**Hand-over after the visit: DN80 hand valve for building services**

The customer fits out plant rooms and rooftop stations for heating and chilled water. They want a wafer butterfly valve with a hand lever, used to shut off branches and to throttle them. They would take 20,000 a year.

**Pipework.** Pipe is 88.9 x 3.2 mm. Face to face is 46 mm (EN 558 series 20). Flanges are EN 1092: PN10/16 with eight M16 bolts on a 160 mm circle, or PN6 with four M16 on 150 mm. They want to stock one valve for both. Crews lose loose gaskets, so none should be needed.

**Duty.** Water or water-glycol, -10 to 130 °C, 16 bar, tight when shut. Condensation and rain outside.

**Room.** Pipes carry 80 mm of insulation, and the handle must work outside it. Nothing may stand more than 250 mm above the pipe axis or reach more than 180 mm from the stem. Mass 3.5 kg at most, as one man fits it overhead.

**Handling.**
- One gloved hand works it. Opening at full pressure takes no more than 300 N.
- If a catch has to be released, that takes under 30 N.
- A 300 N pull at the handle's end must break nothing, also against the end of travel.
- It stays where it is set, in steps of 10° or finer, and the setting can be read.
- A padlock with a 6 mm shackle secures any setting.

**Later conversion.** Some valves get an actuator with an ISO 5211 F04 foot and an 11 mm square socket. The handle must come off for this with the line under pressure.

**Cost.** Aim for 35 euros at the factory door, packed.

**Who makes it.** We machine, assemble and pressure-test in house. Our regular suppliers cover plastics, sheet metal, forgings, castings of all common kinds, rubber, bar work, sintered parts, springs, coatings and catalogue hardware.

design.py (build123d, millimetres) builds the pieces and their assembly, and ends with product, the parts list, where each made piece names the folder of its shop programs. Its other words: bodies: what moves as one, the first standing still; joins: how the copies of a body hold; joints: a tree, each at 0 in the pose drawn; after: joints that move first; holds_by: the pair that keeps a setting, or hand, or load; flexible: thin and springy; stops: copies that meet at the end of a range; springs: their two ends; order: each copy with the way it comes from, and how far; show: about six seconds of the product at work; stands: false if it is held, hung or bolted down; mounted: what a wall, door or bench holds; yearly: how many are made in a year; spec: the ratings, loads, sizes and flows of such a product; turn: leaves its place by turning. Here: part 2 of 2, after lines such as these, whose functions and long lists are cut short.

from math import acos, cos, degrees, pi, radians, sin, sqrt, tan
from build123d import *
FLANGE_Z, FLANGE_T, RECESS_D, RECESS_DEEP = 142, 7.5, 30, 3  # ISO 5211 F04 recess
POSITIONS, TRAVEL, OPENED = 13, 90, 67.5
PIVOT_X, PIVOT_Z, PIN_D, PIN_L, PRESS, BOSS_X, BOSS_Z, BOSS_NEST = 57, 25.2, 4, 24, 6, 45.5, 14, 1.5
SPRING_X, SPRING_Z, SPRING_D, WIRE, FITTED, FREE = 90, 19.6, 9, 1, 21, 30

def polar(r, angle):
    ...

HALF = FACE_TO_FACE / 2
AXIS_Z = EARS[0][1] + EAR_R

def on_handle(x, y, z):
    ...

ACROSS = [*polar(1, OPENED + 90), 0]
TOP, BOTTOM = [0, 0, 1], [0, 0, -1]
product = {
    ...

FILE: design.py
    "stops": [
        {"joint": "turn", "at": -OPENED, "between": ["Lever-1", "Notch plate-1"]},
        {"joint": "turn", "at": TRAVEL - OPENED, "between": ["Lever-1", "Notch plate-1"]},
        {"joint": "squeeze", "at": 0, "between": ["Trigger-1", "Lever-1"]},
        {"joint": "squeeze", "at": PRESS, "between": ["Trigger-1", "Lever-1"]},
    ],
    "springs": [{"copy": "Spring-1", "from": ["stem", on_handle(SPRING_X, 0, SPRING_Z)], "to": ["trigger", on_handle(SPRING_X, 0, SPRING_Z + FITTED)]}],
    "order": [
        {"put": ["Body-1"]},
        {"put": ["Liner-1"], "from": [0, -1, 0], "travel": 60},  # folded, and let spring open in the bore
        {"put": ["Disc-1"], "from": [*polar(-1, OPENED), 0], "travel": 90},  # seat, sockets, both shaft bores and the shaft's waist get silicone-free PTFE grease that EPDM bears
        {"put": ["Lower shaft-1"], "from": BOTTOM, "travel": 70},
        {"put": ["Circlip-1"], "from": BOTTOM, "travel": 35},
        {"put": ["Plug-1"], "from": BOTTOM, "travel": 35},  # the liner seals both shafts, which stay dry; plug and O-ring keep the weather out
        {"group": "stem", "steps": [{"put": ["Drive shaft-1"]}, {"put": ["O-ring-1"], "from": TOP, "travel": 40}]},
        {"put": ["@stem"], "from": TOP, "travel": 130},
        {"put": ["Shaft screw, thread lock-1"], "from": [0, 1, 0], "travel": 25},
        {"put": ["Barrier-1"], "from": TOP, "travel": 40},
        {"put": ["Notch plate-1"], "from": TOP, "travel": 25},
        {"put": ["Sleeve-1", "Sleeve-2"], "from": TOP, "travel": 25},
        {"put": ["Plate screw-1", "Plate screw-2"], "from": TOP, "travel": 40},
        {"group": "handle", "steps": [
            {"put": ["Hub insert-1"]},
            {"put": ["Lever-1"], "from": TOP, "travel": 35},  # moulded round the insert
            {"put": ["Spring-1"], "from": TOP, "travel": 30},
            {"put": ["Trigger-1"], "from": TOP, "travel": 55},
            {"put": ["Pivot pin-1"], "from": ACROSS, "travel": 30}]},
        {"put": ["@handle"], "from": TOP, "travel": 30},
        {"put": ["Lever washer-1"], "from": TOP, "travel": 40},
        {"put": ["Lever screw, thread lock-1"], "from": TOP, "travel": 50},
        {"put": ["Cover-1"], "from": TOP, "travel": 45},
        {"put": ["Cover screw-1"], "from": BOTTOM, "travel": 30},
    ],
    "show": [
        {"move": {"squeeze": PRESS}, "seconds": 0.5},
        {"move": {"turn": -OPENED}, "seconds": 1.5},
        {"move": {"squeeze": 0}, "seconds": 0.6},
        {"move": {"squeeze": PRESS}, "seconds": 0.6},
        {"move": {"turn": TRAVEL - OPENED}, "seconds": 2},
        {"move": {"squeeze": 0}, "seconds": 0.6},
    ],
    "stands": False,
    "mounted": ["Body-1"],
    "spec": {
        "size": [None, None, 305], "grams": 3000, "celsius": [-10, 130],
        "mates": [["Body-1", "wafer valve 80", [0, -HALF, AXIS_Z], [0, -1, 0]], ["Body-1", "F04 valve top", [0, 0, AXIS_Z + FLANGE_Z], TOP],
                  ["Body-1", "PCD 160"], ["Body-1", "PCD 150"]],
        "work": [{"drive": "turn", "by": "arm", "out": "turn", "travel": TRAVEL, "newtons": 29000}],
        "loads": [{"joint": "turn", "newton_metres": 50}, {"in": "Body-1", "bar": 16}],  # the highest torque and pressure
        "flows": [{"of": "water", "bar": 16, "in": [-22, 1 - HALF, AXIS_Z], "out": [22, HALF - 1, AXIS_Z], "open": {"turn": TRAVEL - OPENED}, "shut": {"turn": -OPENED}, "bore": 32}],  # clear on each side of the disc
    },
}
